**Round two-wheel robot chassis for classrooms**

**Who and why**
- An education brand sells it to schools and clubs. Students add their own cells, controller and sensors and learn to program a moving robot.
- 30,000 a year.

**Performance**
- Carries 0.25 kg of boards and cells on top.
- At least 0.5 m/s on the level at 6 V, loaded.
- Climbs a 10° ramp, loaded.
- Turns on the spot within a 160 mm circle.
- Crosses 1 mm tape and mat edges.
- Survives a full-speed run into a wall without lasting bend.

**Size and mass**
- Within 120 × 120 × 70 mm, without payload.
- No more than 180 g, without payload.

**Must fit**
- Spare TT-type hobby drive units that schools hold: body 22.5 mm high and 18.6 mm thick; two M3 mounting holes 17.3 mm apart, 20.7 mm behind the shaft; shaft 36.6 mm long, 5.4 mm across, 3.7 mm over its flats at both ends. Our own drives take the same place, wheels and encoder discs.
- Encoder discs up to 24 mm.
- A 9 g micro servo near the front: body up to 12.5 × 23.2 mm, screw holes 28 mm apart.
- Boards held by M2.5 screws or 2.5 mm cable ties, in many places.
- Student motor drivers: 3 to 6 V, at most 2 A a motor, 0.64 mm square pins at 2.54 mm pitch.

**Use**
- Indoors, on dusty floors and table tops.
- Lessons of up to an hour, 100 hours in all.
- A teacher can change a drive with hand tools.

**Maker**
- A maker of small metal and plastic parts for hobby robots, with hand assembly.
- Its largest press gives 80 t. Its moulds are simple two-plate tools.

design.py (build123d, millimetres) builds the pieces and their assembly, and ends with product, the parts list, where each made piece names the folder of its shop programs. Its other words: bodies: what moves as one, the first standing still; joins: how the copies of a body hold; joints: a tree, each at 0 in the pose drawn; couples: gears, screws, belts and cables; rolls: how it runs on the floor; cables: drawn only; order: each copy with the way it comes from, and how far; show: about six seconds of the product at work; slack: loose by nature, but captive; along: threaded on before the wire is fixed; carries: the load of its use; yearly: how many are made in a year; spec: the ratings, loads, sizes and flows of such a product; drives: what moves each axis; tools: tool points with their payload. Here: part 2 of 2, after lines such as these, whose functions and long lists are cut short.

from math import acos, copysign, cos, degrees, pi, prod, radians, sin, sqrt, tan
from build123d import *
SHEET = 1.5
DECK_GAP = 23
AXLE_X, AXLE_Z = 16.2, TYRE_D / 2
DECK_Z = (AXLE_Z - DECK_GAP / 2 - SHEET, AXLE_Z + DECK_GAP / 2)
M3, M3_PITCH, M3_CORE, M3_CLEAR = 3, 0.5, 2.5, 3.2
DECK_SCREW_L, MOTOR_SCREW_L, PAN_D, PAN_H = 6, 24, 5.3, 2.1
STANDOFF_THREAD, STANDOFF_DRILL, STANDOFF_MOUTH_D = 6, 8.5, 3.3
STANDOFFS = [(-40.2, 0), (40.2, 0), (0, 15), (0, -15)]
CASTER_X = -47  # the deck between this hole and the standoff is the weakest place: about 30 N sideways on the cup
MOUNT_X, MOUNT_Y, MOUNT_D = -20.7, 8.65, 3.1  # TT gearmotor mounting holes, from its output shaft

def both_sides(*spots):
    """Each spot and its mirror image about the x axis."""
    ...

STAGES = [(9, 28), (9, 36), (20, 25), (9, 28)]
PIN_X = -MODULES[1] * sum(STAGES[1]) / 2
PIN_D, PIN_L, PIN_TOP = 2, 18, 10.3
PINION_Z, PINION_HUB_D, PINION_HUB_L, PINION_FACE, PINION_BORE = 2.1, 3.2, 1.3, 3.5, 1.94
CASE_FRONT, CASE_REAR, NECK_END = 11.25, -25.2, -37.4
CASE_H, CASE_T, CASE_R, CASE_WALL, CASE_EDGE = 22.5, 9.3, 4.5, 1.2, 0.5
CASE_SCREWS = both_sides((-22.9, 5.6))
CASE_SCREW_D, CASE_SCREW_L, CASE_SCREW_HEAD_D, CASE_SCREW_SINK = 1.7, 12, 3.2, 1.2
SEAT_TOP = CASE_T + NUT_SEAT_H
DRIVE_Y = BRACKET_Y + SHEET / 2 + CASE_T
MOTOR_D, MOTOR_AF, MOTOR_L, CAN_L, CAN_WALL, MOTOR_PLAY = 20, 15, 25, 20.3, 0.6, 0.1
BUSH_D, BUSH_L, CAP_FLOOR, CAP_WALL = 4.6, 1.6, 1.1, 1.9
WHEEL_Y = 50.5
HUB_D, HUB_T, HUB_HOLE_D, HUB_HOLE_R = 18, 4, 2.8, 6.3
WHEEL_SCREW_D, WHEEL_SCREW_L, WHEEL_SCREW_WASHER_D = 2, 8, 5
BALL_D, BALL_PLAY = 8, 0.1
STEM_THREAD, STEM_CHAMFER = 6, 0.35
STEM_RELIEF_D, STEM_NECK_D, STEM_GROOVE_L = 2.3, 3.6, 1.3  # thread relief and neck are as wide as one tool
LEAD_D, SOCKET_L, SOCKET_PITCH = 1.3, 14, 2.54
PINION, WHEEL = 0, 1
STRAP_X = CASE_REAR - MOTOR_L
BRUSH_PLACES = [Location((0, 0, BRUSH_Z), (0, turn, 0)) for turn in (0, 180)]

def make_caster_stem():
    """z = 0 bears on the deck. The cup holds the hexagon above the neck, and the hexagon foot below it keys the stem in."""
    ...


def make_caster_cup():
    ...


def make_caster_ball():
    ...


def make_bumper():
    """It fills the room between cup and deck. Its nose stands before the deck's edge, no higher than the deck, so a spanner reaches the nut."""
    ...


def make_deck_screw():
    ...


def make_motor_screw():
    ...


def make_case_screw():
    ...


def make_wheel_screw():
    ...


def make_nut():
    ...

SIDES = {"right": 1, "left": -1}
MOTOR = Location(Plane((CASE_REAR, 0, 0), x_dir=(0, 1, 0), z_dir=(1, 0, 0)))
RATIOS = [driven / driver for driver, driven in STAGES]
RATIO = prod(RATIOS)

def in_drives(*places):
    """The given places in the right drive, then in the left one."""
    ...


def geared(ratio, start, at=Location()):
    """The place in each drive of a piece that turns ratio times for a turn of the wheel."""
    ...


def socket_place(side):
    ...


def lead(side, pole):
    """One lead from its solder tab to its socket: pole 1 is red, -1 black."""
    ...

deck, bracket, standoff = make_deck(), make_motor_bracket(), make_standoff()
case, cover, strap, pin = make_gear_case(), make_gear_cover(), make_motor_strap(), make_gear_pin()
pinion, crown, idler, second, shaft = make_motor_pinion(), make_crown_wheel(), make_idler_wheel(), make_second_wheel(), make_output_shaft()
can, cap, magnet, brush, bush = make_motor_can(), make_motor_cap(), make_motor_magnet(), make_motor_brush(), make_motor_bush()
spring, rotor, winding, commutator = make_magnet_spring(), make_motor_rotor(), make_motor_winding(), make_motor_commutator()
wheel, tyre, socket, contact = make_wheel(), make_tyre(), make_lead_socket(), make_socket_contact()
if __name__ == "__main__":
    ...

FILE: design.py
    deck_screw, motor_screw, case_screw, wheel_screw, nut = make_deck_screw(), make_motor_screw(), make_case_screw(), make_wheel_screw(), make_nut()

    on_pin, mounts, over = Pos(PIN_X, 0, 0), both_sides((MOUNT_X, MOUNT_Y)), Rot(180, 0, 0)
    wheels = geared(1, 0, Pos(0, 0, WHEEL_Y - DRIVE_Y))
    rotors = geared(RATIO, 180 / STAGES[0][PINION] - 90, MOTOR)
    assembly = Compound(children=[
        *[Pos(0, 0, z) * deck for z in DECK_Z],  # Deck
        *[Pos(x, y, DECK_Z[0] + SHEET) * standoff for x, y in STANDOFFS],  # Standoff
        *[Pos(x, y, DECK_Z[0]) * over * deck_screw for x, y in STANDOFFS],  # Deck screw
        *[Pos(x, y, DECK_Z[1] + SHEET) * deck_screw for x, y in STANDOFFS],  # Deck screw
        *[place * bracket for place in in_drives(Pos(MOUNT_X, 0, -CASE_T - SHEET))],  # Motor bracket
        *[place * motor_screw for place in in_drives(*(Pos(x, y, -CASE_T - SHEET) * over for x, y in mounts))],  # Motor screw
        *[place * nut for place in in_drives(*(Pos(x, y, SEAT_TOP) for x, y in mounts))],  # Nut
        *[place * case for place in in_drives(over)],  # Gear case
        *[place * cover for place in in_drives(Location())],  # Gear cover
        *[place * case_screw for place in in_drives(*(Pos(x, y, CASE_T - CASE_SCREW_SINK) for x, y in CASE_SCREWS))],  # Case screw
        *[place * pin for place in in_drives(Pos(PIN_X, 0, PIN_TOP - PIN_L))],  # Gear pin
        *[place * shaft for place in geared(1, 0)],  # Output shaft
        *[place * second for place in geared(-RATIOS[3], 180, on_pin)],  # Second wheel
        *[place * idler for place in geared(RATIOS[3] * RATIOS[2], 0)],  # Idler wheel
        *[place * crown for place in geared(-RATIOS[3] * RATIOS[2] * RATIOS[1], 180, on_pin)],  # Crown wheel
        *[place * Pos(0, 0, PINION_Z) * pinion for place in rotors],  # Motor pinion
        *[place * can for place in in_drives(MOTOR)],  # Motor can
        *[place * cap for place in in_drives(MOTOR)],  # Motor cap
        *[place * magnet for place in in_drives(MOTOR, MOTOR * Rot(0, 0, 180))],  # Motor magnet
        *[place * spring for place in in_drives(MOTOR)],  # Magnet spring
        *[place * brush for place in in_drives(*(MOTOR * at for at in BRUSH_PLACES))],  # Motor brush
        *[place * bush for place in in_drives(MOTOR, MOTOR * Pos(0, 0, CAP_FLOOR - MOTOR_L - BUSH_L))],  # Motor bush
        *[place * rotor for place in rotors],  # Motor rotor
        *[place * winding for place in rotors],  # Motor winding
        *[place * commutator for place in rotors],  # Motor commutator
        *[place * strap for place in in_drives(MOTOR * Pos(0, 0, STRAP_X - CASE_REAR))],  # Motor strap
        *[socket_place(side) * over * socket for side in SIDES],  # Lead socket
        *[socket_place(side) * Pos(0, pole * SOCKET_PITCH / 2, 0) * contact for side in SIDES for pole in (1, -1)],  # Socket contact
        *[place * wheel for place in wheels],  # Wheel
        *[place * tyre for place in wheels],  # Tyre
        *[place * Pos(0, 0, HUB_T / 2) * wheel_screw for place in wheels],  # Wheel screw
        Pos(CASTER_X, 0, DECK_Z[0]) * make_caster_stem(),  # Caster stem-1
        Pos(CASTER_X, 0, 0) * make_caster_cup(),  # Caster cup-1
        Pos(CASTER_X, 0, BALL_D / 2) * make_caster_ball(),  # Caster ball-1
        Pos(CASTER_X, 0, 0) * make_bumper(),  # Bumper-1
        Location((CASTER_X, 0, DECK_Z[0] + SHEET), (0, 0, 30)) * nut,  # Nut-5
    ])


def copies(piece, n, each=1):
    """The names of a piece's copies in drive n."""
    return [f"{piece}-{(n - 1) * each + k}" for k in range(1, each + 1)]


def turning_parts(n):
    return [f"Motor rotor-{n}", f"Motor commutator-{n}", f"Motor winding-{n}"]


def drive_bodies(side, n):
    return {f"{side} wheel": [f"Output shaft-{n}", f"Wheel-{n}", f"Tyre-{n}", f"Wheel screw-{n}"],
            f"{side} second": [f"Second wheel-{n}"], f"{side} idler": [f"Idler wheel-{n}"], f"{side} crown": [f"Crown wheel-{n}"],
            f"{side} rotor": [*turning_parts(n), f"Motor pinion-{n}"]}


def drive_joints(side):
    y = SIDES[side] * DRIVE_Y
    axes = {"wheel": (0, [0, -1, 0]), "second": (PIN_X, [0, -1, 0]), "idler": (0, [0, -1, 0]), "crown": (PIN_X, [0, -1, 0]),
            "rotor": (CASE_REAR, [1, 0, 0])}
    return [{"name": f"{side} {name}", "type": "hinge", "on": "frame", "moves": f"{side} {name}", "at": [AXLE_X + x, y, AXLE_Z], "axis": axis}
            for name, (x, axis) in axes.items()]


def drive_couples(side, n):
    train = [("wheel", "Output shaft"), ("second", "Second wheel"), ("idler", "Idler wheel"), ("crown", "Crown wheel"), ("rotor", "Motor pinion")]
    ratios = [-RATIOS[3], -RATIOS[2], -RATIOS[1], SIDES[side] * RATIOS[0]]
    return [{"follows": f"{side} {fast}", "drive": f"{side} {slow}", "ratio": ratio, "between": [f"{fast_piece}-{n}", f"{slow_piece}-{n}"]}
            for (slow, slow_piece), (fast, fast_piece), ratio in zip(train, train[1:], ratios)]


def drive_joins(n):
    return [[f"Motor pinion-{n}", f"Motor rotor-{n}", "press"], [f"Gear pin-{n}", f"Gear cover-{n}", "press"],
            [f"Motor strap-{n}", f"Gear case-{n}", "snap"], [f"Motor strap-{n}", f"Gear cover-{n}", "snap"],
            # A push fit that only takes up play: the flats drive the wheel and its screw holds it on
            [f"Wheel-{n}", f"Output shaft-{n}", "press"],
            # The tyre is stretched over the rib and grips by its own tension
            [f"Tyre-{n}", f"Wheel-{n}", "press"]]


def drive_steps(side, n):
    outboard, inboard = [0, SIDES[side], 0], [0, -SIDES[side], 0]
    motor = [f"Motor can-{n}", f"Motor cap-{n}", *copies("Motor magnet", n, 2), f"Magnet spring-{n}",
             *copies("Motor brush", n, 2), *copies("Motor bush", n, 2), *turning_parts(n)]
    return [
        {"group": f"{side} motor", "steps": [{"put": motor}, {"put": [f"Motor pinion-{n}"], "from": [1, 0, 0], "travel": 10}]},
        {"group": f"{side} tyred wheel", "steps": [{"put": [f"Wheel-{n}"]}, {"put": [f"Tyre-{n}"], "from": outboard, "travel": 12}]},
        {"group": f"{side} drive", "steps": [
            {"put": [f"Gear cover-{n}"]},  # open side up; pin and shaft go in first, so that each gear is threaded on its own axle
            *[{"put": [piece], "from": inboard, "travel": 32}  # teeth, pin and both shaft bores get silicone grease before the case goes on
              for piece in (f"Gear pin-{n}", f"Output shaft-{n}", f"Second wheel-{n}", f"Idler wheel-{n}", f"@{side} motor", f"Crown wheel-{n}", f"Gear case-{n}")],
            {"put": copies("Case screw", n, 2), "from": outboard, "travel": 16},
            {"put": [f"Motor strap-{n}"], "from": [-1, 0, 0], "travel": 28},
            {"put": [f"Motor bracket-{n}"], "from": inboard, "travel": 12},
            {"put": copies("Motor screw", n, 2), "from": inboard, "travel": 26},
            {"put": copies("Nut", n, 2), "from": outboard, "travel": 10},  # 0.15 N m
            {"put": [f"@{side} tyred wheel"], "from": outboard, "travel": 12},
            {"put": [f"Wheel screw-{n}"], "from": outboard, "travel": 12}]},
    ]


NUMBERED = [("right", 1), ("left", 2)]
UP, DOWN = [0, 0, 1], [0, 0, -1]
VOLTS, FREE_AMPS, RUNNING_AMPS, STALL_AMPS, MOTOR_RPM = 6, 0.2, 0.4, 1.5, 9600
MOTOR_CONSTANT = VOLTS * (1 - FREE_AMPS / STALL_AMPS) / (MOTOR_RPM * pi / 30)  # N m an ampere
MESH_EFFICIENCY = 0.9  # estimated
RUNNING_TORQUE, STALL_TORQUE = [round(MOTOR_CONSTANT * (amps - FREE_AMPS) * RATIO * MESH_EFFICIENCY ** len(STAGES), 2) for amps in (RUNNING_AMPS, STALL_AMPS)]
FREE_SPEED = round(MOTOR_RPM / RATIO * 6)  # degrees a second without load, 0.62 m/s
MOTOR_130 = f"brushed DC motor 130, 3 to {VOLTS} V, {FREE_AMPS} A, {STALL_AMPS} A stalled, {MOTOR_RPM} rpm"
SOCKET = "two-way 2.54 mm crimp socket, 3 A"
RED, YELLOW, WHITE, STEEL = "#c8202c anodised aluminium", "#e8d020 plastic", "white plastic", "zinc steel"

product = {
    "name": "Two-wheel round robot chassis",
    "yearly": 30000,  # estimated
    "pieces": {
        "Deck": {"folder": "deck", "material": "aluminium 5052-H32", "finish": RED},
        "Motor bracket": {"folder": "motor_bracket", "material": "aluminium 5052-H32", "finish": RED},
        "Gear case": {"folder": "gear_case", "material": "ABS", "finish": YELLOW},
        "Gear cover": {"folder": "gear_cover", "material": "ABS", "finish": YELLOW},
        "Output shaft": {"folder": "output_shaft", "material": "acetal (POM)", "finish": WHITE},
        "Second wheel": {"folder": "second_wheel", "material": "acetal (POM)", "finish": WHITE},
        "Idler wheel": {"folder": "idler_wheel", "material": "PA6", "finish": WHITE},
        "Crown wheel": {"folder": "crown_wheel", "material": "acetal (POM)", "finish": WHITE},
        "Motor pinion": {"folder": "motor_pinion", "material": "PA6", "finish": WHITE},
        "Motor strap": {"folder": "motor_strap", "material": "TPU", "finish": "clear"},
        "Wheel": {"folder": "wheel", "material": "ABS", "finish": "black plastic"},
        "Tyre": {"folder": "tyre", "material": "silicone", "finish": "black rubber"},
        "Caster stem": {"folder": "caster_stem", "material": "brass C360", "finish": "brass",
                        "threads": [{"male": True, "d": M3, "pitch": M3_PITCH, "from": [0, 0, STEM_THREAD], "to": [0, 0, STEM_GROOVE_L]}]},
        "Caster cup": {"folder": "caster_cup", "material": "PA6", "finish": WHITE},
        "Bumper": {"folder": "bumper", "material": "silicone", "finish": "black rubber"},
        "Caster ball": {"bought": "acetal ball 8 mm", "material": "acetal (POM)", "finish": WHITE, "grams": 0.38},
        # One bought motor in nine pieces; the share of its 18 g that each has is estimated
        "Motor can": {"bought": MOTOR_130, "material": "steel", "finish": STEEL, "grams": 6},
        "Motor cap": {"bought": MOTOR_130, "material": "PA6", "finish": "black plastic", "grams": 1},
        "Motor magnet": {"bought": MOTOR_130, "material": "ferrite", "finish": "dark grey plastic", "grams": 2},
        "Magnet spring": {"bought": MOTOR_130, "material": "spring steel", "finish": "steel", "grams": 0.08},
        "Motor brush": {"bought": MOTOR_130, "material": "phosphor bronze", "finish": "copper", "grams": 0.07},
        "Motor bush": {"bought": MOTOR_130, "material": "sintered bronze", "finish": "brass", "grams": 0.15},
        "Motor rotor": {"bought": MOTOR_130, "material": "steel", "finish": "steel", "grams": 4.5},
        "Motor winding": {"bought": MOTOR_130, "material": "copper", "finish": "copper", "grams": 1.7},
        "Motor commutator": {"bought": MOTOR_130, "material": "copper", "finish": "copper", "grams": 0.25},
        "Lead socket": {"bought": SOCKET, "material": "PA6", "finish": "black plastic", "grams": 0.16},
        "Socket contact": {"bought": SOCKET, "material": "phosphor bronze", "finish": "steel", "grams": 0.07},
        "Standoff": {"bought": "hexagon brass standoff M3 x 23, female at both ends", "material": "brass C360", "finish": "brass", "grams": 2.8,
                     "threads": [{"male": False, "d": M3, "pitch": M3_PITCH, "from": [0, 0, end], "to": [0, 0, end + way * STANDOFF_THREAD]}
                                 for end, way in ((0, 1), (DECK_GAP, -1))]},
        "Gear pin": {"bought": "ISO2338 2x18"},
        "Deck screw": {"bought": "cross pan screw M3 x 6", "material": "steel", "finish": STEEL, "grams": 0.6,
                       "threads": [{"male": True, "d": M3, "pitch": M3_PITCH, "from": [0, 0, 0], "to": [0, 0, -DECK_SCREW_L]}]},
        # ABS creeps under these screws, so a nylon patch in the nut's reach locks them
        "Motor screw": {"bought": "cross pan screw M3 x 24 with locking patch", "material": "steel", "finish": STEEL, "grams": 1.5,
                        "threads": [{"male": True, "d": M3, "pitch": M3_PITCH, "from": [0, 0, 0], "to": [0, 0, -MOTOR_SCREW_L]}]},
        "Nut": {"bought": "ISO4032 M3"},
        "Case screw": {"bought": "TAPPING 1.7x12"},
        "Wheel screw": {"bought": "washer-head tapping screw 2 x 8", "material": "steel", "finish": STEEL, "grams": 0.3,
                        "threads": [{"male": True, "d": WHEEL_SCREW_D, "pitch": -0.9, "from": [0, 0, 0], "to": [0, 0, -WHEEL_SCREW_L]}]},
    },
    "bodies": {"frame": ["Deck-1"], **drive_bodies("right", 1), **drive_bodies("left", 2), "ball": ["Caster ball-1"]},
    "joins": [*drive_joins(1), *drive_joins(2), ["Caster cup-1", "Caster stem-1", "overmould"],
              ["Bumper-1", "Caster stem-1", "press"]],
    "joints": [*drive_joints("right"), *drive_joints("left"),  # all turn without end, both ways
               {"name": "caster", "type": "ball", "on": "frame", "moves": "ball", "at": [CASTER_X, 0, BALL_D / 2], "axis": UP, "slack": True}],
    "couples": [*drive_couples("right", 1), *drive_couples("left", 2)],
    "drives": [{"joint": f"{side} wheel", "by": [f"Motor can-{n}", f"Motor rotor-{n}"], "rated": RUNNING_TORQUE, "peak": STALL_TORQUE, "speed": FREE_SPEED,
                "brake": False} for side, n in NUMBERED],
    "rolls": {"along": [-1, 0, 0], "wheels": [[f"{side} wheel", f"Tyre-{n}"] for side, n in NUMBERED]},
    "tools": [{"on": "Deck-2", "at": [-10, 0, DECK_Z[1] + SHEET], "payload_kg": 0.25}],  # estimated; it must lie between axle and caster
    "carries": [{"on": ["Deck-2"], "newtons": 2.5}],
    # Supply: one rail of 3 to 6 V for each motor, from the buyer's H-bridge; 0.2 A free, 1.5 A stalled.
    # Right motor: red and black 26 AWG leads to Lead socket-1. Left motor: the same to Lead socket-2.
    # The leads are soldered to the motors' tabs and lie loose, without clips; window and centre hole pass the sockets.
    # The kit has no battery, board, brake, encoder, sensor or stop button: switch and fuse belong in the buyer's battery lead.
    "cables": [lead(side, pole) for side in SIDES for pole in (1, -1)],
    "order": [
        *drive_steps("right", 1), *drive_steps("left", 2),
        {"group": "caster", "steps": [
            {"put": ["Caster stem-1"]},
            {"put": ["Caster cup-1"], "from": DOWN, "travel": 10},  # the cup is moulded over the stem, not pushed on
            {"put": ["Caster ball-1"], "from": DOWN, "travel": 10},  # a bench press snaps the ball past the cup's throat
            {"put": ["Bumper-1"], "from": UP, "travel": 14}]},
        {"put": ["Deck-1"]},  # the deck screws and the caster's nut take 0.4 N m and a drop of threadlocker
        {"put": copies("Standoff", 1, 4), "from": UP, "travel": 10},
        {"put": copies("Deck screw", 1, 4), "from": DOWN, "travel": 20},
        {"put": ["@caster"], "from": DOWN, "travel": 10},
        {"put": ["Nut-5"], "from": UP, "travel": 26},
        {"put": ["@right drive"], "from": UP, "travel": 50},
        {"put": ["@left drive"], "from": UP, "travel": 50},
        # The sockets come with the drives and hang on their leads
        *[{"put": [f"Lead socket-{n}", *copies("Socket contact", n, 2)], "from": UP, "travel": 25} for _, n in NUMBERED],
        {"put": ["Deck-2"], "from": UP, "travel": 25},
        {"put": copies("Deck screw", 2, 4), "from": UP, "travel": 10},
    ],
    "show": [{"move": {"roll": way, "caster.tilt": -round(degrees(way / (BALL_D / 2)))}, "seconds": seconds}
             for way, seconds in ((200, 2), (-100, 2.5), (0, 1.5))],
    "spec": {"grams": 152, "size": [None, 109, 60], "volts": VOLTS, "watts": round(2 * VOLTS * FREE_AMPS, 1),  # both motors running free; 18 W with both stalled
             "loads": [{"joint": f"{side} wheel", "newton_metres": STALL_TORQUE} for side in SIDES]},
}
